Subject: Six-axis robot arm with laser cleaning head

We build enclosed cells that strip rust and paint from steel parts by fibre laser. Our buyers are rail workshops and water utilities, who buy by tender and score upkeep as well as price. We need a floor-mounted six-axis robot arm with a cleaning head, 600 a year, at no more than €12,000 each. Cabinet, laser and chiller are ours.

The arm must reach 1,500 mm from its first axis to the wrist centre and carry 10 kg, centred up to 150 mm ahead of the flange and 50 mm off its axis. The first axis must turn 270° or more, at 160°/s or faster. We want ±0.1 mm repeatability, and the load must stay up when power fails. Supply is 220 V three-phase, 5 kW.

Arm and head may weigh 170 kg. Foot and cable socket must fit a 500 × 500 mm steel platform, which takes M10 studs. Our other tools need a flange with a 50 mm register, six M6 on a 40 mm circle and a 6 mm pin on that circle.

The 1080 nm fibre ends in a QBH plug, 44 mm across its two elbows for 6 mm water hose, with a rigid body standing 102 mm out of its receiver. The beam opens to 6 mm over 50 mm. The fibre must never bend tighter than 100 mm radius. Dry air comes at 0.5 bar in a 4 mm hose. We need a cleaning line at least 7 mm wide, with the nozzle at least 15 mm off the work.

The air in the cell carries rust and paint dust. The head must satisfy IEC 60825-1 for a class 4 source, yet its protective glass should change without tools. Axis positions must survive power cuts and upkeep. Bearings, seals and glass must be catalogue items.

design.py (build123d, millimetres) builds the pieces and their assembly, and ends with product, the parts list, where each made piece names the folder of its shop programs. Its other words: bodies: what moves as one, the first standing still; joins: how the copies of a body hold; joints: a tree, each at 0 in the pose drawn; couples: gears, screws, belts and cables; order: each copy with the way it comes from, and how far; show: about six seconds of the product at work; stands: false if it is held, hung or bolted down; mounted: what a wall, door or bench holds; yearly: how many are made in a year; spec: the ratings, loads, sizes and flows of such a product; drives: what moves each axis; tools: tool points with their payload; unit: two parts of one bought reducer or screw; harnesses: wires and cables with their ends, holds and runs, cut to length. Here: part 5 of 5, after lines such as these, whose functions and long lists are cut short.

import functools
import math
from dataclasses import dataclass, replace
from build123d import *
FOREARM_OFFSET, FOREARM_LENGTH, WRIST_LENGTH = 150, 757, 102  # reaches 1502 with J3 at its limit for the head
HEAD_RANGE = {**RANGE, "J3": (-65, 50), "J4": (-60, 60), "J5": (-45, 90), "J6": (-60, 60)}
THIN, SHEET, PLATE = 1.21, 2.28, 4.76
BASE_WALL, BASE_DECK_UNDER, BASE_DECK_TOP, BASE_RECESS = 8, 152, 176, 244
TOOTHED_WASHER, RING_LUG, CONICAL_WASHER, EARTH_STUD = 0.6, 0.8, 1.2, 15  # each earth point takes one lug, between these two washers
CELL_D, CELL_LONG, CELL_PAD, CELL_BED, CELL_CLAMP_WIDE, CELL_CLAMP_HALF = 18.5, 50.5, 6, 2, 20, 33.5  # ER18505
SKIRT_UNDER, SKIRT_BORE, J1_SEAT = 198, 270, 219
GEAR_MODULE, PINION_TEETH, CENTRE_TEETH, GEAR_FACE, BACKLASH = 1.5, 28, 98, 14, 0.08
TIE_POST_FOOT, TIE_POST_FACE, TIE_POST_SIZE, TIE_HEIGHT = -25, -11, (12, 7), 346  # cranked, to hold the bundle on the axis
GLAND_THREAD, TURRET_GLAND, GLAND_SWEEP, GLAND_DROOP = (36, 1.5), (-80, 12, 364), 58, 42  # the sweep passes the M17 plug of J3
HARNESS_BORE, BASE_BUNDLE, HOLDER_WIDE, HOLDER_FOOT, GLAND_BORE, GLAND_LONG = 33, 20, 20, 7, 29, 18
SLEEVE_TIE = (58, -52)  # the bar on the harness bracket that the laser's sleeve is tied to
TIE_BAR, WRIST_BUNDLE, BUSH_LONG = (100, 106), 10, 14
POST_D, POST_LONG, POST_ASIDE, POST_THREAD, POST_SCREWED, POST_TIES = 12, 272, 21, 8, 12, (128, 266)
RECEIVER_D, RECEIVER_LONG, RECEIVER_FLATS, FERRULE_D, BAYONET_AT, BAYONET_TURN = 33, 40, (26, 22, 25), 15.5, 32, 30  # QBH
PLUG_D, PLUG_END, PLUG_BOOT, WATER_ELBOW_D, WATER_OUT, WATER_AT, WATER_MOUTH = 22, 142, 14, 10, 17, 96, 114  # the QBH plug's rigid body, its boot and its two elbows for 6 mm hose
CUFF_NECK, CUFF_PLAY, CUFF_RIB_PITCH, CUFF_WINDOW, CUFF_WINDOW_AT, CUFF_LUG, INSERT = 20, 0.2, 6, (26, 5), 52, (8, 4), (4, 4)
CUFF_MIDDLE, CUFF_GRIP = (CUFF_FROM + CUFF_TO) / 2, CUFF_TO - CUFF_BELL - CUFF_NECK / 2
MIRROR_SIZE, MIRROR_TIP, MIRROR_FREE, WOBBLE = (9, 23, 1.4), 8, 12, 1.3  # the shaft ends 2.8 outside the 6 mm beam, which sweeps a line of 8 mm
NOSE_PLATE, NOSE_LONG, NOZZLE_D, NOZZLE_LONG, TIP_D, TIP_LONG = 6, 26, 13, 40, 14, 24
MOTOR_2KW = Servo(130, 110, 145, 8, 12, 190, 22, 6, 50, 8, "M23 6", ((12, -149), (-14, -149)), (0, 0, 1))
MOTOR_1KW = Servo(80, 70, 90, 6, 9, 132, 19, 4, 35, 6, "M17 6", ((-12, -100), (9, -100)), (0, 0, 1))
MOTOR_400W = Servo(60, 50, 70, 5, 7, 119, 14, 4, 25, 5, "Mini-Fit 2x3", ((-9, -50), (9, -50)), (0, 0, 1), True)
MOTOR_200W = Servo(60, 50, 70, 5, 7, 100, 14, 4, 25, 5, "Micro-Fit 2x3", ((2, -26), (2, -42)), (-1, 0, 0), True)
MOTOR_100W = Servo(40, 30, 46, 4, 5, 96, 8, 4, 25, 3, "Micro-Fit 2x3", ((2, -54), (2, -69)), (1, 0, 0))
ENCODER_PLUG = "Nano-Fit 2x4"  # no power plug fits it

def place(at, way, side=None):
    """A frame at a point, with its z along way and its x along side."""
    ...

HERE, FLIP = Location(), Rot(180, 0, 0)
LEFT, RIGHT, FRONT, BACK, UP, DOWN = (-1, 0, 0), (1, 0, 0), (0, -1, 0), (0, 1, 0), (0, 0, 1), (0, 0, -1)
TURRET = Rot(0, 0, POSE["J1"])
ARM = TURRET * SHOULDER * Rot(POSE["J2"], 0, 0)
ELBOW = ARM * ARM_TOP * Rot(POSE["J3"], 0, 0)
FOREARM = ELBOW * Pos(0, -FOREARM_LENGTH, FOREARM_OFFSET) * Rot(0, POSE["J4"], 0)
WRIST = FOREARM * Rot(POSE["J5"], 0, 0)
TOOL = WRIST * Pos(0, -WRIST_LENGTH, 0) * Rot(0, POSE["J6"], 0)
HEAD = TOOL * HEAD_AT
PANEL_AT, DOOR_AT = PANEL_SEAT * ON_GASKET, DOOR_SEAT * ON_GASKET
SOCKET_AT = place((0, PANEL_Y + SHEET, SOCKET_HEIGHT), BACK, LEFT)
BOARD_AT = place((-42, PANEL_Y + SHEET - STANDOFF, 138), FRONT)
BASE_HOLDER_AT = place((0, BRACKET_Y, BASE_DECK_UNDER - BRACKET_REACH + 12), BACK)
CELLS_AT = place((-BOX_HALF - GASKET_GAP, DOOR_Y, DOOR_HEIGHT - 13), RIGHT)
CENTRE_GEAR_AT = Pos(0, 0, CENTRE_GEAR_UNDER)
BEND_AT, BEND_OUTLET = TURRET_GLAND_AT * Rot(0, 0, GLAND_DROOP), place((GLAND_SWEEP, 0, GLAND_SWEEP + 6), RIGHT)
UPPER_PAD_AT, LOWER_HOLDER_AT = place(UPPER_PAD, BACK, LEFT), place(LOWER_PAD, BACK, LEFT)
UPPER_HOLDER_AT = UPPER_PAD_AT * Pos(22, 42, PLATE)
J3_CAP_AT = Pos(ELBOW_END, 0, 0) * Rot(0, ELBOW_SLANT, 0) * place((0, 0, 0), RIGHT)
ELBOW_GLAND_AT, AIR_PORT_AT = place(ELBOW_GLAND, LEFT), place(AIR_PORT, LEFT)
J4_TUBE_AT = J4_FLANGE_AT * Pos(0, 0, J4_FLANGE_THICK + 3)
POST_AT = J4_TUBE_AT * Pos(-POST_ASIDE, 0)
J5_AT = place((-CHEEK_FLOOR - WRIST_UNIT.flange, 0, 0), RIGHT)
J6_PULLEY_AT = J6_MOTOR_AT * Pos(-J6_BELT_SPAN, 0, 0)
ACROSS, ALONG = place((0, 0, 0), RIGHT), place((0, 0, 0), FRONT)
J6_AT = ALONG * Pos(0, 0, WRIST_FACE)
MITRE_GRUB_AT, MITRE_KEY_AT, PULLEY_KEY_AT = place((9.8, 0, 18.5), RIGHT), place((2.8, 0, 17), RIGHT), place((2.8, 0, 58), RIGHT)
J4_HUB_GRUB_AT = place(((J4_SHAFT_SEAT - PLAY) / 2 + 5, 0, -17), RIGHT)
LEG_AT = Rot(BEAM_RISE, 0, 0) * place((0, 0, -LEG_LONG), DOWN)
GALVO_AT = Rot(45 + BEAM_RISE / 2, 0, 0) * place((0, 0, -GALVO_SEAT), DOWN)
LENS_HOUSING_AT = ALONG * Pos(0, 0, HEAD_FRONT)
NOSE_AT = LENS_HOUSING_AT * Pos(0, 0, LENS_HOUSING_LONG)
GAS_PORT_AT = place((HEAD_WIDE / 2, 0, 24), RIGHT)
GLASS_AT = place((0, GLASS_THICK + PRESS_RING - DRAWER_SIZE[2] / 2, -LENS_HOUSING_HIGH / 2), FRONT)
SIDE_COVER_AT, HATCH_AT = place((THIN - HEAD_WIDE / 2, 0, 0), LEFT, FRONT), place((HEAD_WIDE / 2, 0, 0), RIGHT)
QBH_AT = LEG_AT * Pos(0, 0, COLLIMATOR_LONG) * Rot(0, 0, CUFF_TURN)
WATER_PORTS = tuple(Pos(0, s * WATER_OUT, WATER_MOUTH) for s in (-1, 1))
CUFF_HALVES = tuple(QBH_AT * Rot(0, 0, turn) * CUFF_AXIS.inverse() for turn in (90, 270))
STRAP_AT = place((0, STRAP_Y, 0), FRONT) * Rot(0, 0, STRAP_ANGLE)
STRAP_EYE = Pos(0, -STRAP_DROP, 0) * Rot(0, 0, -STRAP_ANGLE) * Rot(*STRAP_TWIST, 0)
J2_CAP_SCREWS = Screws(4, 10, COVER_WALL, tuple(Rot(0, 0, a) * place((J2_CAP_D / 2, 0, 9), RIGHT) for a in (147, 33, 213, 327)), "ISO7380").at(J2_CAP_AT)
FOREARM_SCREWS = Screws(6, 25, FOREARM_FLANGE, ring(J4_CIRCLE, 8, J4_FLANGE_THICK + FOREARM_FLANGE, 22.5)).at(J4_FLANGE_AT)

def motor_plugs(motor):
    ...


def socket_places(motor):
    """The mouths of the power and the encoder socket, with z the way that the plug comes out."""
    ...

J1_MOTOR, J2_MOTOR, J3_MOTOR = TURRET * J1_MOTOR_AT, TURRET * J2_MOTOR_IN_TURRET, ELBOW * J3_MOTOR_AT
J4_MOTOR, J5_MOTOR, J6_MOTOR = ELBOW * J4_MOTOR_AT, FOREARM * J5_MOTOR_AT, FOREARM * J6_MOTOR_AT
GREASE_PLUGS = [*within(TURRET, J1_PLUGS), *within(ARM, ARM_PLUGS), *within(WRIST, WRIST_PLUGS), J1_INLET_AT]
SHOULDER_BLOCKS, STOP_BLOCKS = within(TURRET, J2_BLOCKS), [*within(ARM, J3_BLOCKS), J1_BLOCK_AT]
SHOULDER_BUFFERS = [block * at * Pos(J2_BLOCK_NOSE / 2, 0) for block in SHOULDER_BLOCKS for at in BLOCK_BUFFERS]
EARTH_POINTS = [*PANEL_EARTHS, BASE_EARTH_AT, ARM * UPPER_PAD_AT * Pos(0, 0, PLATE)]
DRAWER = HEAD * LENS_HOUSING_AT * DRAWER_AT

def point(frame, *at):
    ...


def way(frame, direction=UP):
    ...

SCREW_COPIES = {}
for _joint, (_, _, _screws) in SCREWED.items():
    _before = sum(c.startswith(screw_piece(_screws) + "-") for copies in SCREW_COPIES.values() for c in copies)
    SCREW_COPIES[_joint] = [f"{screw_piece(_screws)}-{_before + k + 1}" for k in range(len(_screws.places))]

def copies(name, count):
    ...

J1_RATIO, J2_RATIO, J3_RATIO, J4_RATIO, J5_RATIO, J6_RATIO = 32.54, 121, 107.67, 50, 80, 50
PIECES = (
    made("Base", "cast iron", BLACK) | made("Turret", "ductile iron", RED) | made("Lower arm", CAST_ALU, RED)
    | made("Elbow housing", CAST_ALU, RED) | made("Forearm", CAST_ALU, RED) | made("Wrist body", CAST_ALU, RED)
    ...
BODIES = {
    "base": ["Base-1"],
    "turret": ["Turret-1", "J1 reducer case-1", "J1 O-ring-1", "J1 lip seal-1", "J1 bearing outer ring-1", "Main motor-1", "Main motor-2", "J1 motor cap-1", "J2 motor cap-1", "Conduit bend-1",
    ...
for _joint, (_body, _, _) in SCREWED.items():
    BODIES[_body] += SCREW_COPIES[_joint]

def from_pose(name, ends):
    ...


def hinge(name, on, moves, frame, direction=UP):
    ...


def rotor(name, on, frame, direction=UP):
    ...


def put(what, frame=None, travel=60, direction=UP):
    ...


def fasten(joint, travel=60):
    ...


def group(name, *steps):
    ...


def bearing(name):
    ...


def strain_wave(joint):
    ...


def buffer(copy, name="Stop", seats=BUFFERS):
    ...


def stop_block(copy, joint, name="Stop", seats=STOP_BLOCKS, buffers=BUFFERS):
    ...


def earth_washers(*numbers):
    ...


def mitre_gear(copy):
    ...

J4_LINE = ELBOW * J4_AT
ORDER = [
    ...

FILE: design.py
    group("J2 motor", put(["Main motor-2", "Main motor rotor-2"]), put("Main motor O-ring-2", J2_MOTOR), put("J2 input gear-1", J2_MOTOR), fasten("J2 gear")),
    put("@J2 motor", ARM, 250, RIGHT), fasten("J2 motor", 220),
    group("lower arm", put("Lower arm-1"), put(["J2 output O-ring-1", "J3 output O-ring-1"], ARM, 40, RIGHT)),
    put("@lower arm", ARM, 100, LEFT), put("J2 pressure ring-1", ARM, 160, LEFT), fasten("J2 output", 160),
    *[step for k, joint in enumerate(("front stop", "rear stop"), 1) for step in stop_block(k, joint, "Shoulder stop", SHOULDER_BLOCKS, SHOULDER_BUFFERS)],
    group("J3 reducer", put(["J3 reducer case-1", "J3 reducer carrier-1"]), put("J3 O-ring-1", ARM, 40, RIGHT)),
    group("J3 motor", put(["J3 motor-1", "J3 motor rotor-1"]), put("J3 motor O-ring-1", J3_MOTOR), put("J3 input gear-1", J3_MOTOR), fasten("J3 gear")),
    group("J4 motor", put(["J4 motor-1", "J4 motor rotor-1"]), put("J4 motor plate-1", J4_MOTOR), fasten("J4 motor", 130), put("Motor pulley-1", J4_MOTOR)),
    group("J4 reducer", put(strain_wave("J4")), put("J4 drive shaft-1", J4_MOTOR), put("Set screw M4x5-3", J4_LINE * J4_HUB_GRUB_AT)),
    group("J4 flange", put("J4 output flange-1"), put("J4 guide tube-1", J4_MOTOR)),
    group("elbow", put("Elbow housing-1"), put("@J3 reducer", ARM, 80, LEFT), fasten("J3 case"), put("@J3 motor", ARM, 230, RIGHT), fasten("J3 motor", 170),
          put("@J4 reducer", J4_LINE, 320), fasten("J4 case"), put(bearing("J4"), J4_MOTOR, 120),
          put("@J4 motor", J4_MOTOR, 230), fasten("J4 plate", 120), put("J4 pulley-1", J4_MOTOR, 120),
          put("J4 key-1", J4_MOTOR, 120), put("J4 circlip-1", J4_MOTOR, 100),
          put("J4 belt-1", J4_MOTOR, 100), put("Motor pulley disc-1", J4_MOTOR, 100), fasten("J4 motor pulley", 100),
          put("@J4 flange", J4_LINE, 320), fasten("J4 output"), put("J4 end bush-1", J4_MOTOR, 100)),
    put("@elbow", ARM, 60, RIGHT), put("J3 pressure ring-1", ARM, 140, LEFT), fasten("J3 output", 140), *stop_block(1, "rear elbow stop"), *stop_block(2, "front elbow stop"),
    group("trunnion", put("Trunnion-1"), put("Mitre shaft seal-1", ARM, 30, LEFT), put(bearing("Gear"), ARM, 30, LEFT), put(bearing("Shaft"), ARM, 30, RIGHT), put("Mitre shaft-1", ARM, 60, LEFT),
          *mitre_gear(1), put("Key-1", WRIST * ACROSS * PULLEY_KEY_AT, 4),
          put(bearing("J5"), ARM, 60, LEFT), put("Wrist O-ring-2", ARM, 60, LEFT)),
    group("wrist body", put("Wrist body-1"), put("Wrist O-ring-1", ARM, 30, LEFT), put("J5 pressure ring-1", ARM, 80, RIGHT)),
    group("J6 reducer", put(strain_wave("J6")), put("J6 O-ring-1", WRIST, 60, BACK), *mitre_gear(2)),
    group("J5 motor", put(["J5 motor-1", "J5 motor rotor-1"]), put("J5 motor plate-1", J5_MOTOR), fasten("J5 motor", 120), put("Motor pulley-2", J5_MOTOR)),
    group("J6 motor", put(["J6 motor-1", "J6 motor rotor-1"]), put("J6 motor plate-1", J6_MOTOR), fasten("J6 motor", 120), put("J6 pulley-1", J6_MOTOR)),
    group("forearm", put("Forearm-1"), buffer(7), buffer(8), put("@wrist body", FOREARM, 120, FRONT), put(strain_wave("J5"), J5_MOTOR), fasten("J5 case"), fasten("J5 output", 110),
          put("@trunnion", J6_MOTOR, 80), fasten("trunnion"), put("@J6 reducer", WRIST * ALONG, 80), fasten("J6 case"),
          put("@J5 motor", J5_MOTOR, 140), fasten("J5 plate"), put("J5 pulley-1", J5_MOTOR), put("J5 belt-1", J5_MOTOR),
          put(["Motor pulley disc-2", "Wrist pulley disc-1"], J5_MOTOR), fasten("J5 motor pulley"), fasten("J5 pulley"),
          put("@J6 motor", J6_MOTOR, 140), fasten("J6 plate"), put("J6 pulley-2", J6_MOTOR), put("J6 belt-1", J6_MOTOR),
          put(["Wrist pulley disc-2", "Wrist pulley disc-3"], J6_MOTOR), fasten("J6 motor pulley"), fasten("J6 pulley")),
    put(["Conduit bend-1", "Conduit gland-1"], ARM, 30, LEFT),
    put("Harness bracket-1", ARM * UPPER_PAD_AT), fasten("harness bracket"), *earth_washers(4), fasten("arm earth"),
    put(copies("Conduit clamp", 2), ARM * UPPER_PAD_AT), fasten("lower holder"), fasten("upper holder"),
    put("Base cable clamp-1", BASE_HOLDER_AT, 130), fasten("base holder", 130),
    group("panel", put("Connector panel-1"), put([*copies("Standoff", 4), *copies("Earth stud", 2)], PANEL_AT), put(copies("Clinch nut", 4), BOARD_AT),
          *earth_washers(1, 2), put(copies("Earth nut", 2), BOARD_AT), put("Battery board-1", BOARD_AT), fasten("board"),
          put(["Connector housing-1", "Connector insert-1"], PANEL_AT), fasten("socket")),
    put("Panel gasket-1", PANEL_AT), put("@panel", PANEL_AT, 160), fasten("panel"), put("Cable bush-1", J4_LINE), put("Cable post-1", J4_LINE),
    put("@J1 motor", HERE, 340), fasten("J1 motor", 280),
    put("Dowel pin-2", J4_LINE), put("@forearm", J4_LINE, 160),
    *[{"put": [copy], "path": [way(FOREARM * at, (0, 0, 40)), way(FOREARM * at, (100, 0, 200))]} for copy, at in zip(SCREW_COPIES["forearm"], FOREARM_SCREWS.places)],
    *[put(copy, at, 40) for copy, at in zip(copies("Grease plug", 9), GREASE_PLUGS)], put("Air port plug-1", ELBOW * AIR_PORT_AT, 40),
    group("door", put("Battery door-1"), put(copies("Standoff", 6)[4:], DOOR_AT), put("Cell bed-1", CELLS_AT), put(copies("Cell pad", 2), CELLS_AT),
          put("Battery cell-1", CELLS_AT), put("Battery cell-2", CELLS_AT), put("Battery clamp-1", CELLS_AT), fasten("cells")),
    put("Door gasket-1", DOOR_AT), put("@door", DOOR_AT), fasten("door"),
    # The three motor caps and the elbow's rear cover go on over a bead of silicone-free sealant, which is left undrawn.
    put("J1 motor cap-1", HERE, 170), fasten("J1 cap", 170),
    put("J2 motor cap-1", ARM, 90, RIGHT), *[put(copy, TURRET * at, 20) for copy, at in zip(SCREW_COPIES["J2 cap"], J2_CAP_SCREWS.places)],
    put("J3 motor cap-1", ELBOW * J3_CAP_AT), fasten("J3 cap"), put("Elbow rear cover-1", J4_MOTOR), fasten("rear cover"),
    put("Blanking plug-1", J5_MOTOR),
    put("Cheek gasket-1", J5_MOTOR), put("Cheek cover-1", J5_MOTOR), fasten("left cover"), put("Cheek gasket-2", J6_MOTOR), put("Cheek cover-2", J6_MOTOR), fasten("right cover"),
    put("Tool flange-1", TOOL * ALONG), fasten("J6 output"), put("Dowel pin-1", TOOL * ALONG),
    group("box", put("Bracket top-1"), put(copies("Bracket side", 2), TOOL * ALONG), fasten("box top")),
    put("@box", TOOL * ALONG), fasten("tool", 100), put("Bracket floor-1", TOOL * ALONG), fasten("box floor"),
    group("mount", put("Mount plate-1"), put("Head mount-1", TOOL * ALONG), fasten("mount")),
    put("@mount", TOOL * ALONG), fasten("mount plate"),
    group("drawer", put("Glass drawer-1"), *[put(copy, DRAWER * GLASS_AT) for copy in ("Glass O-ring-1", "Cover glass-1", "Glass press ring-1")]),
    group("head", put("Head body-1"), put(["Wobble motor-1", "Wobble mirror-1"], HEAD * GALVO_AT, 80), fasten("galvo"), put(["Collimator-1", "Collimator lens-1"], HEAD * LEG_AT),
          put("Head side cover-1", HEAD * SIDE_COVER_AT), fasten("side cover"),
          put("Hatch O-ring-1", HEAD * HATCH_AT), put("Mirror hatch-1", HEAD * HATCH_AT), fasten("hatch"), fasten("hatch lock"),
          *[put(copy, HEAD * ALONG) for copy in ("Focus lens-1", "Lens O-ring-1", "Lens housing-1", "Nose-1")], fasten("nose", 80),
          put("Nozzle tube-1", HEAD * ALONG), put("Nozzle tip-1", HEAD * ALONG), put("@drawer", DRAWER), fasten("drawer"), put("Gas elbow-1", HEAD, 30, RIGHT)),
    put("@head", TOOL, 80), fasten("head"), fasten("clamp"), put("QBH receiver-1", HEAD * LEG_AT),
    {**put("Fibre plug-1", HEAD * LEG_AT), "turn": {"at": point(HEAD * LEG_AT), "axis": way(HEAD * LEG_AT), "angle": BAYONET_TURN}},
    *[group(f"cuff {k}", put(f"Sleeve cuff-{k}"), put(copies("Cuff insert", 2 * k)[-2:], HEAD * at, 30)) for k, at in enumerate(CUFF_HALVES, 1)],
    *[put(f"@cuff {k}", HEAD * at, 40) for k, at in enumerate(CUFF_HALVES, 1)], fasten("cuff 1", 40), fasten("cuff 2", 40),
    {"put": ["Sleeve strap-1"], "in_place": "tied"},
    *[put(copies(name, 4), HERE, 70) for name in ("Anchor stud", "Anchor washer", "Anchor nut")],
]


# ---------------------------------------------------------------- wiring
# The cabinet, with the six servo drives, the brake relays and the stop circuit that cuts the drives, stands apart and plugs into the base.
#   220 V three-phase from each drive. Amps at the axis' rated and peak torque, wire, contact in the base, plug at the motor:
#     J1 9.5 and 24: AWG14, 40 A, M23 28 A
#     J2 10.7 and 27: AWG12, 40 A, M23 28 A
#     J3 5.1 and 12.6: AWG16, 16 A, M17 14 A
#     J4 2.8 and 7: AWG20, 16 A, Mini-Fit 9 A
#     J5 1.6 and 3.1, J6 0.9 and 2.7: AWG22, 16 A, Micro-Fit 5 A
#   24 V from the brake relays, 0.3 to 0.8 A an axis, on two more wires to each motor's plug
#   5 V and a serial pair from each drive to its encoder, 0.15 A, from a module of their own; each screen has a contact in every plug
#   3.6 V from the two cells, through the battery board, to the turn counters of J1 to J4; J5 and J6 count without it, and their battery wires are spares
#   earth from the leading contact of the connector's frame to a splice, and from there to each motor's frame and, in 4 mm2, to the lower arm and the panel; from a second stud to the base
#   15 V and the position signal from the laser's controller to the wobble motor, 1 A, in the umbilical with fibre, water and gas
#   the laser's interlock loop, which shuts the source off when the fibre breaks or its plug is not locked home
AXIS_WIRING = {  # motor, its sizes, its frame, AWG, amps, amps of the brake
    1: ("Main motor-1", MOTOR_2KW, J1_MOTOR, 14, 9.5, 0.8), 2: ("Main motor-2", MOTOR_2KW, J2_MOTOR, 12, 10.7, 0.8), 3: ("J3 motor-1", MOTOR_1KW, J3_MOTOR, 16, 5.1, 0.5),
    4: ("J4 motor-1", MOTOR_400W, J4_MOTOR, 20, 2.8, 0.3), 5: ("J5 motor-1", MOTOR_200W, J5_MOTOR, 22, 1.6, 0.3), 6: ("J6 motor-1", MOTOR_100W, J6_MOTOR, 22, 0.9, 0.3),
}
PHASE_PIN, BRAKE_PIN, SIGNAL_PIN = 1, 19, 31  # where the modules of the base connector start
# The plugs on the flying leads lie behind the elbow's rear cover and in the motor room, inside the left cheek's window: body, its frame, power plug, encoder plug
LEAD_PLUGS = {4: ("elbow", ELBOW, (-33, 88, 224), (-33, 88, 204)), 5: ("forearm", FOREARM, (-34, 192, 30), (-16, 192, 36))}


def end(on, by, frame, **more):
    return {"on": on, "by": by, "at": point(frame), "out": way(frame), "row": way(frame, RIGHT), **more}


def hold(frame, at, along, **more):
    return {"at": point(frame, *at), "along": way(frame, along), **more}


def clamped(copy, frame, size):
    return hold(frame, (0, 0, size / 2 + 4), BACK, by=copy)


def led(frame, *points):
    return [point(frame, *p) for p in points]


def motor_ends(*axes):
    return {f"{name}{k}": end(copy, plug, frame * at, keyed="the axis on a label", after={1: "@J1 motor", 5: "@forearm", 6: "@forearm"}.get(k, "@panel"))
            for k, (copy, motor, frame, *_) in AXIS_WIRING.items() if k in axes for name, plug, at in zip(("motor", "encoder"), motor_plugs(motor), socket_places(motor))}


def inline(plug, body, frame, at, out, mates, row=RIGHT):
    return {"by": plug, "at": point(frame, *at), "out": way(frame, out), "row": way(frame, row), "body": body, "mates": mates}


def wrist_plugs(out, mates):
    """The two pairs behind the elbow's rear cover that part for a new J4 belt, or to take the forearm off."""
    return {name: inline(plug, "elbow", ELBOW, (36, y, 158), out, f"{mates}.{name}") for name, plug, y in (("power", "Micro-Fit 2x6", 108), ("signal", "Nano-Fit 2x7", 122))}


def lead_plugs(k, out=BACK, mates=None):
    body, frame, *places = LEAD_PLUGS[k]
    return {f"{name}{k}": inline(plug, body, frame, at, out, f"{mates or f'J{k} {name} lead'}.{name}{k}", UP if k == 4 else RIGHT) | {"after": "@forearm" if k == 5 else "@panel"}
            for name, plug, at in zip(("motor", "encoder"), (AXIS_WIRING[k][1].power_plug, ENCODER_PLUG), places)}


def axis_pins(k, where):
    """The pins of an axis at the base, the parting in the elbow or the motor: U, V, W, PE and brake; encoder and screen; battery."""
    row = lambda plug, first, count: [f"{plug}.{first + n}" for n in range(count)]
    if where == "base":
        return [*row("base", PHASE_PIN + 3 * (k - 1), 3), "splice.1", *row("base", BRAKE_PIN + 2 * (k - 1), 2)], row("base", SIGNAL_PIN + 6 * (k - 1), 5), row("backup", 2 * k - 1, 2)
    if where == "parting":
        return row("power", 6 * (k - 5) + 1, 6), row("signal", 7 * (k - 5) + 1, 5), row("signal", 7 * (k - 5) + 6, 2)
    return row(f"motor{k}", 1, 6), row(f"encoder{k}", 1, 5), row(f"encoder{k}", 7, 2)


def loose_wires(lines, starts, ends):
    """Fine-stranded, to bear the twist in J1 and J4."""
    return [[net, a, b, f"AWG{size} flex {colour}", load] for (net, size, colour, load), a, b in zip(lines, starts, ends)]


def motor_wires(k, *between):
    awg, amps, brake = AXIS_WIRING[k][3:]
    lines = (("U", awg, "red", amps), ("V", awg, "white", amps), ("W", awg, "black", amps), ("PE", awg, "green-yellow", 0), ("BRAKE+", 24, "brown", brake), ("BRAKE-", 24, "blue", brake))
    return loose_wires([(net if net == "PE" else f"J{k} {net}", *wire) for net, *wire in lines], *(axis_pins(k, where)[0] for where in between))


def battery_wires(k, *between):
    return loose_wires([(f"+BAT{k}", 26, "red", 0.001), ("GND", 26, "black", 0.001)], *(axis_pins(k, where)[2] for where in between))


def encoder_cable(k, *between):
    cores = (("5V", "red", 0.15), ("0V", "black", 0.15), ("SD+", "blue", 0.02), ("SD-", "violet", 0.02), ("SCREEN", "grey", 0))
    starts, ends = ([pin.split(".") for pin in axis_pins(k, where)[1]] for where in between)
    return {"kind": "5x0.14 screened robot cable, thin-wall ETFE, twisted quad and drain", "d": 2.8, "from": starts[0][0], "to": ends[0][0],
            "cores": [[f"J{k} {net}", a[1], b[1], colour, amps] for (net, colour, amps), a, b in zip(cores, starts, ends)]}


def axis_lines(*spans):
    return [wire for span in spans for wire in motor_wires(*span) + battery_wires(*span)], [encoder_cable(*span) for span in spans]


def flying_lead(k, name, mates, long):
    """A sleeved lead that comes with its motor."""
    plug, own = f"{name}{k}", lambda pin: pin.replace(f"{name}{k}", "outlet")
    wires = (motor_wires if name == "motor" else battery_wires)(k, "motor", "motor")
    ends = {"outlet": motor_ends(k)[plug], plug: lead_plugs(k, FRONT, mates)[plug]}
    return {"name": f"J{k} {name} lead", "after": ends[plug]["after"], "ends": ends, "runs": [{"via": ["outlet", long, plug], "cover": "braid"}],
            "wires": [[net, own(a), *rest] for net, a, *rest in wires], "cables": [encoder_cable(k, "motor", "motor") | {"from": "outlet"}] * (name == "encoder")}


def earth_ring(on, number, out):
    frame = EARTH_POINTS[number - 1]
    return {"on": on, "by": "ring M5", "at": point(frame, 0, 0, TOOTHED_WASHER), "out": out, "row": way(frame)}


ARM_WIRES, ARM_CABLES = axis_lines(*((k, "base", "motor" if k < 5 else "parting") for k in AXIS_WIRING))
WRIST_WIRES, WRIST_CABLES = axis_lines((5, "parting", "motor"), (6, "parting", "motor"))
HARNESSES = [
    # Threaded from the turret: down through J1, where the wired modules pass one by one and then clip into the insert's frame, and out through the bend to the elbow.
    {"name": "Arm", "after": "Base cable clamp-1",
     "ends": {"base": end("Connector housing-1", "heavy-duty 66", SOCKET_AT * Pos(0, 0, -8) * FLIP, drawn="Connector insert-1", amps=16, fitted_in_place=True),
              "splice": {"by": "splice", "at": [-52, 150, 84], "along": DOWN},
              "earth": earth_ring("Earth stud-1", 1, DOWN),
              "arm earth": earth_ring(SCREW_COPIES["arm earth"][0], 4, way(ARM, DOWN)),
              "backup": {"board": "Battery board-1", "ref": "J3"}, **motor_ends(1, 2, 3), **lead_plugs(4), **wrist_plugs(UP, "Wrist")},

     "holds": {"foot": clamped("Base cable clamp-1", BASE_HOLDER_AT, BASE_BUNDLE),
               "turret": hold(TURRET, (0, 0, TIE_HEIGHT), UP, tie="Turret-1"),
               "turret gland": hold(TURRET * BEND_AT * BEND_OUTLET, (0, 0, GLAND_LONG / 2), UP, by="Conduit bend-1"),
               "lower clamp": clamped("Conduit clamp-1", ARM * LOWER_HOLDER_AT, HARNESS_BORE),
               "upper clamp": clamped("Conduit clamp-2", ARM * UPPER_HOLDER_AT, HARNESS_BORE),
               "elbow gland": hold(ELBOW * ELBOW_GLAND_AT, (0, 0, GLAND_LONG / 2), UP, by="Conduit gland-1"),
               "bay": hold(ELBOW, (0, TIE_BAR[0], TIE_BAR[1] + 7.5), RIGHT, tie="Elbow housing-1")},
     "runs": [{"via": ["base", 250, [4, 182, 62], [36, 160, 60], [66, 142, 88], [60, 128, 128], [30, 122, 142], "foot"], "cover": "ties"},
              ["foot", 115, [-14, 122, 136], [-42, 138, 130], "splice"], ["splice", 165, [-50, 168, 48], [-38, 192, 84], [0, 200, 98], "earth"],
              {"via": ["backup", 215, [-48, 172, 112], [-66, 140, 96], [-70, 110, 116], [-40, 108, 146], [-10, 116, 136], "foot"], "cover": "braid"},
              {"via": ["foot", 435, [0, 102, 52], [0, 59, 34], [0, 16, 54], [0, 0, 100], [0, 0, BASE_DECK_UNDER], [0, 0, J1_SEAT], "turret"], "cover": "braid"},
              ["turret", 50, "motor1"], ["turret", 110, "encoder1"],
              *[{"via": ["turret", long, *led(TURRET, (12, -30, 378), at), name], "cover": "ties"} for name, long, *at in (("motor2", 145, 50, -68, 392), ("encoder2", 220, 66, -92, 392))],
              {"via": ["turret", 211, *led(TURRET, (-26, 6, 380), TURRET_GLAND), "turret gland"], "cover": "braid"},
              {"via": ["turret gland", 860, *led(TURRET, (-168, 110, 255), (-165, 220, 220), (-160, 295, 320), (-165, 200, 440), (-178, 60, 560)), "lower clamp", 266, "upper clamp",
                       660, *led(TURRET, (-205, 85, 990), (-270, 160, 1000), (-342, 200, 1060), (-318, 170, 1150), (-240, 130, 1200), (-160, 110, 1220)), "elbow gland"],
               "cover": "grey conduit 24"},
              {"via": ["lower clamp", 212, "arm earth"], "cover": "grey sleeve"},
              ["elbow gland", 114, *led(ELBOW, (-34, 108, 146), (-22, 102, 119)), "bay"],
              *[["bay", long, *led(ELBOW, (26, 82, 106), (24, 56, 84), (x, y, 56)), name] for name, long, x, y in (("motor3", 145, 28, 24), ("encoder3", 215, 36, -6))],
              *[["elbow gland", long, *led(ELBOW, (-34, 120, 182), (-33, 122, z)), name] for name, long, z in (("motor4", 115, 214), ("encoder4", 100, 198))],
              *[["elbow gland", 150, *led(ELBOW, (-28, y, 180), (12, y, 202)), name] for name, y in (("power", 108), ("signal", 118))]],
     "wires": [["PE", "base.PE", "splice.1", "4 mm2 green-yellow"], ["PE", "splice.1", "earth.1", "4 mm2 green-yellow"], ["PE", "splice.1", "arm earth.1", "4 mm2 flex green-yellow"], *ARM_WIRES],
     "cables": ARM_CABLES},
    {"name": "Wrist", "after": "@panel",
     "ends": {**wrist_plugs(DOWN, "Arm"), **lead_plugs(5), **motor_ends(6)},
     "holds": {"bay": hold(ELBOW, (8, TIE_BAR[0] + 10.5, TIE_BAR[1]), LEFT, tie="Elbow housing-1"),
               "bush": hold(FOREARM * J4_TUBE_AT, (0, 0, -BUSH_LONG / 2), UP, by="Cable bush-1"),
               **{name: hold(FOREARM * POST_AT, (0, (POST_D + WRIST_BUNDLE) / 2, z), UP, tie="Cable post-1", after="Cable post-1") for name, z in zip(("post", "fork"), POST_TIES)}},
     "runs": [["power", 62, "bay"], ["signal", 63, "bay"],
              {"via": ["bay", 430, *led(ELBOW, (-22, 120, 118), (-26, 116, 142), (-6, 94, 149), (0, 66, FOREARM_OFFSET), (0, -100, FOREARM_OFFSET)), "bush"], "cover": "braid"},
              {"via": ["bush", 140, "post", 139, "fork"], "cover": "braid"},
              *[{"via": ["fork", long, name], "cover": "braid"} for name, long in (("motor5", 55), ("encoder5", 58), ("motor6", 55), ("encoder6", 52))]],
     "wires": WRIST_WIRES, "cables": WRIST_CABLES},
    flying_lead(4, "motor", "Arm", 90), flying_lead(4, "encoder", "Arm", 95), flying_lead(5, "motor", "Wrist", 75), flying_lead(5, "encoder", "Wrist", 80),
    {"name": "Earth strap", "after": "@panel",
     "ends": {"casting": earth_ring(SCREW_COPIES["earth"][0], 3, BACK), "panel": earth_ring("Earth stud-2", 2, DOWN)},
     "runs": [["casting", 300, [84, 92, 118], [88, 128, 56], [80, 180, 44], [66, 196, 92], "panel"]], "wires": [["PE", "casting.1", "panel.1", "4 mm2 green-yellow"]]},
    *[{"name": f"Cell lead {k}", "after": "@panel",
       "ends": {"cell": end(f"Battery cell-{k}", "lead", CELLS_AT * place((x, CELL_LONG / 2, CELL_BED + CELL_D / 2), BACK), pitch=2),
                "board": {"board": "Battery board-1", "ref": f"J{3 - k}", "keyed": "either cell may go on either socket"}},
       "runs": [{"via": ["cell", long, "board"], "cover": "twisted"}],
       "wires": [[f"+CELL{3 - k}", "cell.1", "board.1", "AWG26 red", 0.001], ["GND", "cell.2", "board.2", "AWG26 black", 0.001]]} for k, x, long in ((1, -CELL_D / 2, 150), (2, CELL_D / 2, 115))],
    # The fibre wants a bend radius of 100 mm. The loops should give it that at rest and throughout HEAD_RANGE, to which the controller holds the arm while the head is fitted; with this forearm it is still to be tested
    {"name": "Laser umbilical", "after": "Fibre plug-1",
     "ends": {"source": {"by": "open", "at": [100, 450, 50], "out": [-0.8, 0.4, 0.4]},
              "head": end("QBH receiver-1", "mould", HEAD * QBH_AT * Pos(0, 0, PLUG_END + PLUG_BOOT), drawn="Fibre plug-1"),
              **{name: end("Fibre plug-1", "fitting", HEAD * QBH_AT * port) for name, port in zip(("water in", "water out"), WATER_PORTS)},
              "gas": end("Gas elbow-1", "fitting", HEAD * LENS_HOUSING_AT * GAS_PORT_AT * place((-14, 0, 10), LEFT)),
              "wobble": end("Wobble motor-1", "lead", HEAD * GALVO_AT * place((6, 0, 8.5), RIGHT))},
     "holds": {"arm": hold(ARM * UPPER_PAD_AT, (*SLEEVE_TIE, PLATE + HARNESS_BORE / 2), BACK, tie="Harness bracket-1"),
               "strap": hold(FOREARM * STRAP_AT * STRAP_EYE, (0, 0, 0), UP, by="Sleeve strap-1"),
               "cuff": hold(HEAD * QBH_AT, (0, 0, CUFF_GRIP), DOWN, by="Sleeve cuff-1")},
     "runs": [{"via": ["source", 1800, [-120, 530, 90], [-310, 470, 70], [-350, 300, 50], [-290, 170, 50], [-272, 70, 140], [-262, 50, 300], [-248, 40, 540], "arm",
                       870, [-230, 70, 960], [-235, 65, 1090], [-220, -5, 1195], [-160, -120, 1230], [-80, -255, 1230], "strap",
                       1200, [29, -482, 1162], [59, -492, 1062], [84, -412, 992], [99, -382, 892], [69, -472, 817], [24, -592, 847], [-16, -692, 917], "cuff"], "cover": "grey conduit 24"},
              ["cuff", CUFF_GRIP - PLUG_END - PLUG_BOOT, "head"], ["cuff", 71, "water in"], ["cuff", 71, "water out"],
              *[["cuff", long, *led(HEAD * QBH_AT, (15, y, 135), (17, y, 80), (25, y, CUFF_WINDOW_AT), (32, y, 30), (32, y, 0)), name] for name, long, y in (("gas", 315, 2), ("wobble", 255, -2))]],
     "cables": [{"kind": kind, "d": d, "from": "source", "to": to} for kind, d, to in (
         ("armoured fibre", 6, "head"), ("robot cable, interlock pair", 3, "head"), ("PU hose 6x4, water in", 6, "water in"), ("PU hose 6x4, water out", 6, "water out"),
         ("PU hose 4x2.5 black, gas", 4, "gas"), ("screened robot cable, wobble", 3, "wobble"))]},
]

product = {
    "name": "Six-axis industrial robot arm with laser cleaning head",
    "yearly": 600,
    "pieces": PIECES,
    "bodies": BODIES,
    "joins": [["J1 guide tube-1", "Base-1", "press"], ["J4 guide tube-1", "J4 output flange-1", "press"], ["J1 lip seal-1", "Turret-1", "press"],
              ["Collimator-1", "Head mount-1", "clamp"], ["Sleeve strap-1", "Forearm-1", "tie"],  # the strap closes by hook and loop
              ["J5 bearing inner ring-1", "Trunnion-1", "press"], ["J1 bearing inner ring-1", "J1 centre gear-1", "press"], ["Mitre shaft seal-1", "Trunnion-1", "press"],
              ["Glass press ring-1", "Glass drawer-1", "press"], ["Blanking plug-1", "Forearm-1", "press"],
              ["Cable bush-1", "J4 guide tube-1", "press"], ["J4 end bush-1", "J4 guide tube-1", "snap"], *[[copy, "J1 guide tube-1", "snap"] for copy in copies("J1 end bush", 2)],
              *[[copy, f"Stop block-{k // 2 + 1}" if k < 6 else "Forearm-1", "glue"] for k, copy in enumerate(copies("Stop buffer", 8))],
              *[[copy, f"Shoulder stop block-{k // 2 + 1}", "glue"] for k, copy in enumerate(copies("Shoulder stop buffer", 4))],
              *[[copy, f"Sleeve cuff-{k // 2 + 1}", "press"] for k, copy in enumerate(copies("Cuff insert", 4))],  # set hot
              *[[copy, "Battery door-1", "glue"] for copy in (*copies("Cell pad", 2), "Cell bed-1")],
              *[[copy, "Battery door-1", "press"] for copy in copies("Standoff", 6)[4:]],  # these and the next are clinched
              *[[copy, "Connector panel-1", "press"] for copy in (*copies("Standoff", 4), *copies("Clinch nut", 4), *copies("Earth stud", 2))]],
    "joints": [
        hinge("J1", "base", "turret", TURRET), hinge("J2", "turret", "lower arm", ARM, RIGHT), hinge("J3", "lower arm", "elbow", ELBOW, RIGHT),
        hinge("J4", "elbow", "forearm", J4_LINE), hinge("J5", "forearm", "wrist", WRIST, RIGHT), hinge("J6", "wrist", "tool", WRIST * J6_AT),
        {**hinge("wobble", "tool", "mirror", HEAD * GALVO_AT), "range": [-WOBBLE, WOBBLE]},
        rotor("J1 input", "turret", CENTRE_GEAR_AT), rotor("J1 rotor", "turret", J1_MOTOR, DOWN), rotor("J2 rotor", "turret", J2_MOTOR, DOWN), rotor("J3 rotor", "elbow", J3_MOTOR, DOWN),
        rotor("J4 input", "elbow", J4_LINE), rotor("J4 rotor", "elbow", J4_MOTOR, DOWN), rotor("J5 input", "forearm", FOREARM * J5_AT), rotor("J5 rotor", "forearm", J5_MOTOR, DOWN),
        rotor("J6 input", "wrist", WRIST * J6_AT), rotor("mitre shaft", "wrist", WRIST * J6_PULLEY_AT), rotor("J6 rotor", "forearm", J6_MOTOR),
    ],
    "couples": [
        {"follows": "J1 input", "drive": "J1", "ratio": -J1_RATIO, "between": ["J1 sun sleeve-1", "J1 reducer carrier-1"], "unit": True},
        {"follows": "J1 rotor", "drive": "J1 input", "ratio": -CENTRE_TEETH / PINION_TEETH, "between": ["J1 pinion-1", "J1 centre gear-1"]},
        {"follows": "J2 rotor", "drive": "J2", "ratio": J2_RATIO, "between": ["J2 input gear-1", "J2 reducer carrier-1"], "unit": True},
        {"follows": "J3 rotor", "drive": "J3", "ratio": -J3_RATIO, "between": ["J3 input gear-1", "J3 reducer carrier-1"], "unit": True},
        {"follows": "J4 input", "drive": "J4", "ratio": -J4_RATIO, "between": ["J4 wave generator-1", "J4 flexspline-1"], "unit": True},
        {"follows": "J4 rotor", "drive": "J4 input", "between": ["Motor pulley-1", "J4 pulley-1"], "belt": "J4 belt-1"},
        {"follows": "J5 input", "drive": "J5", "ratio": -J5_RATIO, "between": ["J5 wave generator-1", "J5 flexspline-1"], "unit": True},
        {"follows": "J5 rotor", "drive": "J5 input", "between": ["Motor pulley-2", "J5 pulley-1"], "belt": "J5 belt-1"},
        {"follows": "J6 input", "drive": "J6", "ratio": -J6_RATIO, "between": ["J6 wave generator-1", "J6 flexspline-1"], "unit": True},
        {"follows": "mitre shaft", "drive": "J6 input", "ratio": -1, "between": ["Mitre gear-1", "Mitre gear-2"]},
        {"follows": "J6 rotor", "drive": "mitre shaft", "between": ["J6 pulley-1", "J6 pulley-2"], "belt": "J6 belt-1"},  # it also turns once with each turn of J5
    ],
    "drives": [  # torques within what both motor and reducer give; at these speeds the motors run at 2800 to 4000 of their 5000 rpm at most
        {"joint": "J1", "by": ["Main motor-1", "Main motor rotor-1"], "rated": 490, "peak": 1225, "speed": 190, "brake": True},
        {"joint": "J2", "by": ["Main motor-2", "Main motor rotor-2"], "rated": 600, "peak": 1500, "speed": 173, "brake": True},
        {"joint": "J3", "by": ["J3 motor-1", "J3 motor rotor-1"], "rated": 245, "peak": 612, "speed": 223, "brake": True},
        {"joint": "J4", "by": ["J4 motor-1", "J4 motor rotor-1"], "rated": 51, "peak": 127, "speed": 250, "brake": True},
        {"joint": "J5", "by": ["J5 motor-1", "J5 motor rotor-1"], "rated": 29, "peak": 56, "speed": 270, "brake": True},
        {"joint": "J6", "by": ["J6 motor-1", "J6 motor rotor-1"], "rated": 11, "peak": 33, "speed": 336, "brake": True, "with": "J5"},
        {"joint": "wobble", "by": ["Wobble motor-1", "Wobble mirror-1"], "rated": 0.004, "peak": 0.012, "speed": 1200},
    ],
    "tools": [{"on": "Tool flange-1", "at": point(TOOL), "payload_kg": 10, "limits_with_head": {name: from_pose(name, ends) for name, ends in HEAD_RANGE.items()}}],
    "harnesses": HARNESSES,
    "order": ORDER,
    "show": [
        {"move": {"J1": -40, "J2": 38, "J3": 8, "J4": 20, "J5": 0, "J6": -20}, "seconds": 1.3},
        {"move": {"J1": 40, "J4": -20, "J6": 20, "wobble": WOBBLE}, "seconds": 1.6, "steady": True},
        {"move": {"J2": 84, "J3": -52, "J5": 12}, "seconds": 0.9},
        {"move": {"J1": -40, "J4": 20, "J6": -20, "wobble": -WOBBLE}, "seconds": 1.6, "steady": True},
        {"move": {"J1": 0, "J2": 0, "J3": 0, "J4": 0, "J5": 0, "J6": 0, "wobble": 0}, "seconds": 1.3},
    ],
    "stands": False,
    "mounted": ["Base-1", *copies("Anchor stud", 4)],  # on a steel platform, which is left out with the studs' ends in it
    "spec": {"grams": 153000,  # 150 kg of arm and an estimated 3 kg of head and bracket
             "volts": 220, "watts": 5000, "mates": [["Tool flange-1", "PCD 40"]],
             "flows": [{"of": "air", "bar": 0.5, "bore": 2, "in": point(HEAD * LENS_HOUSING_AT * GAS_PORT_AT, -10, 0, 10),
                        "out": point(HEAD * NOSE_AT, 0, 0, NOSE_LONG + NOZZLE_LONG + TIP_LONG - 2)}]},
}
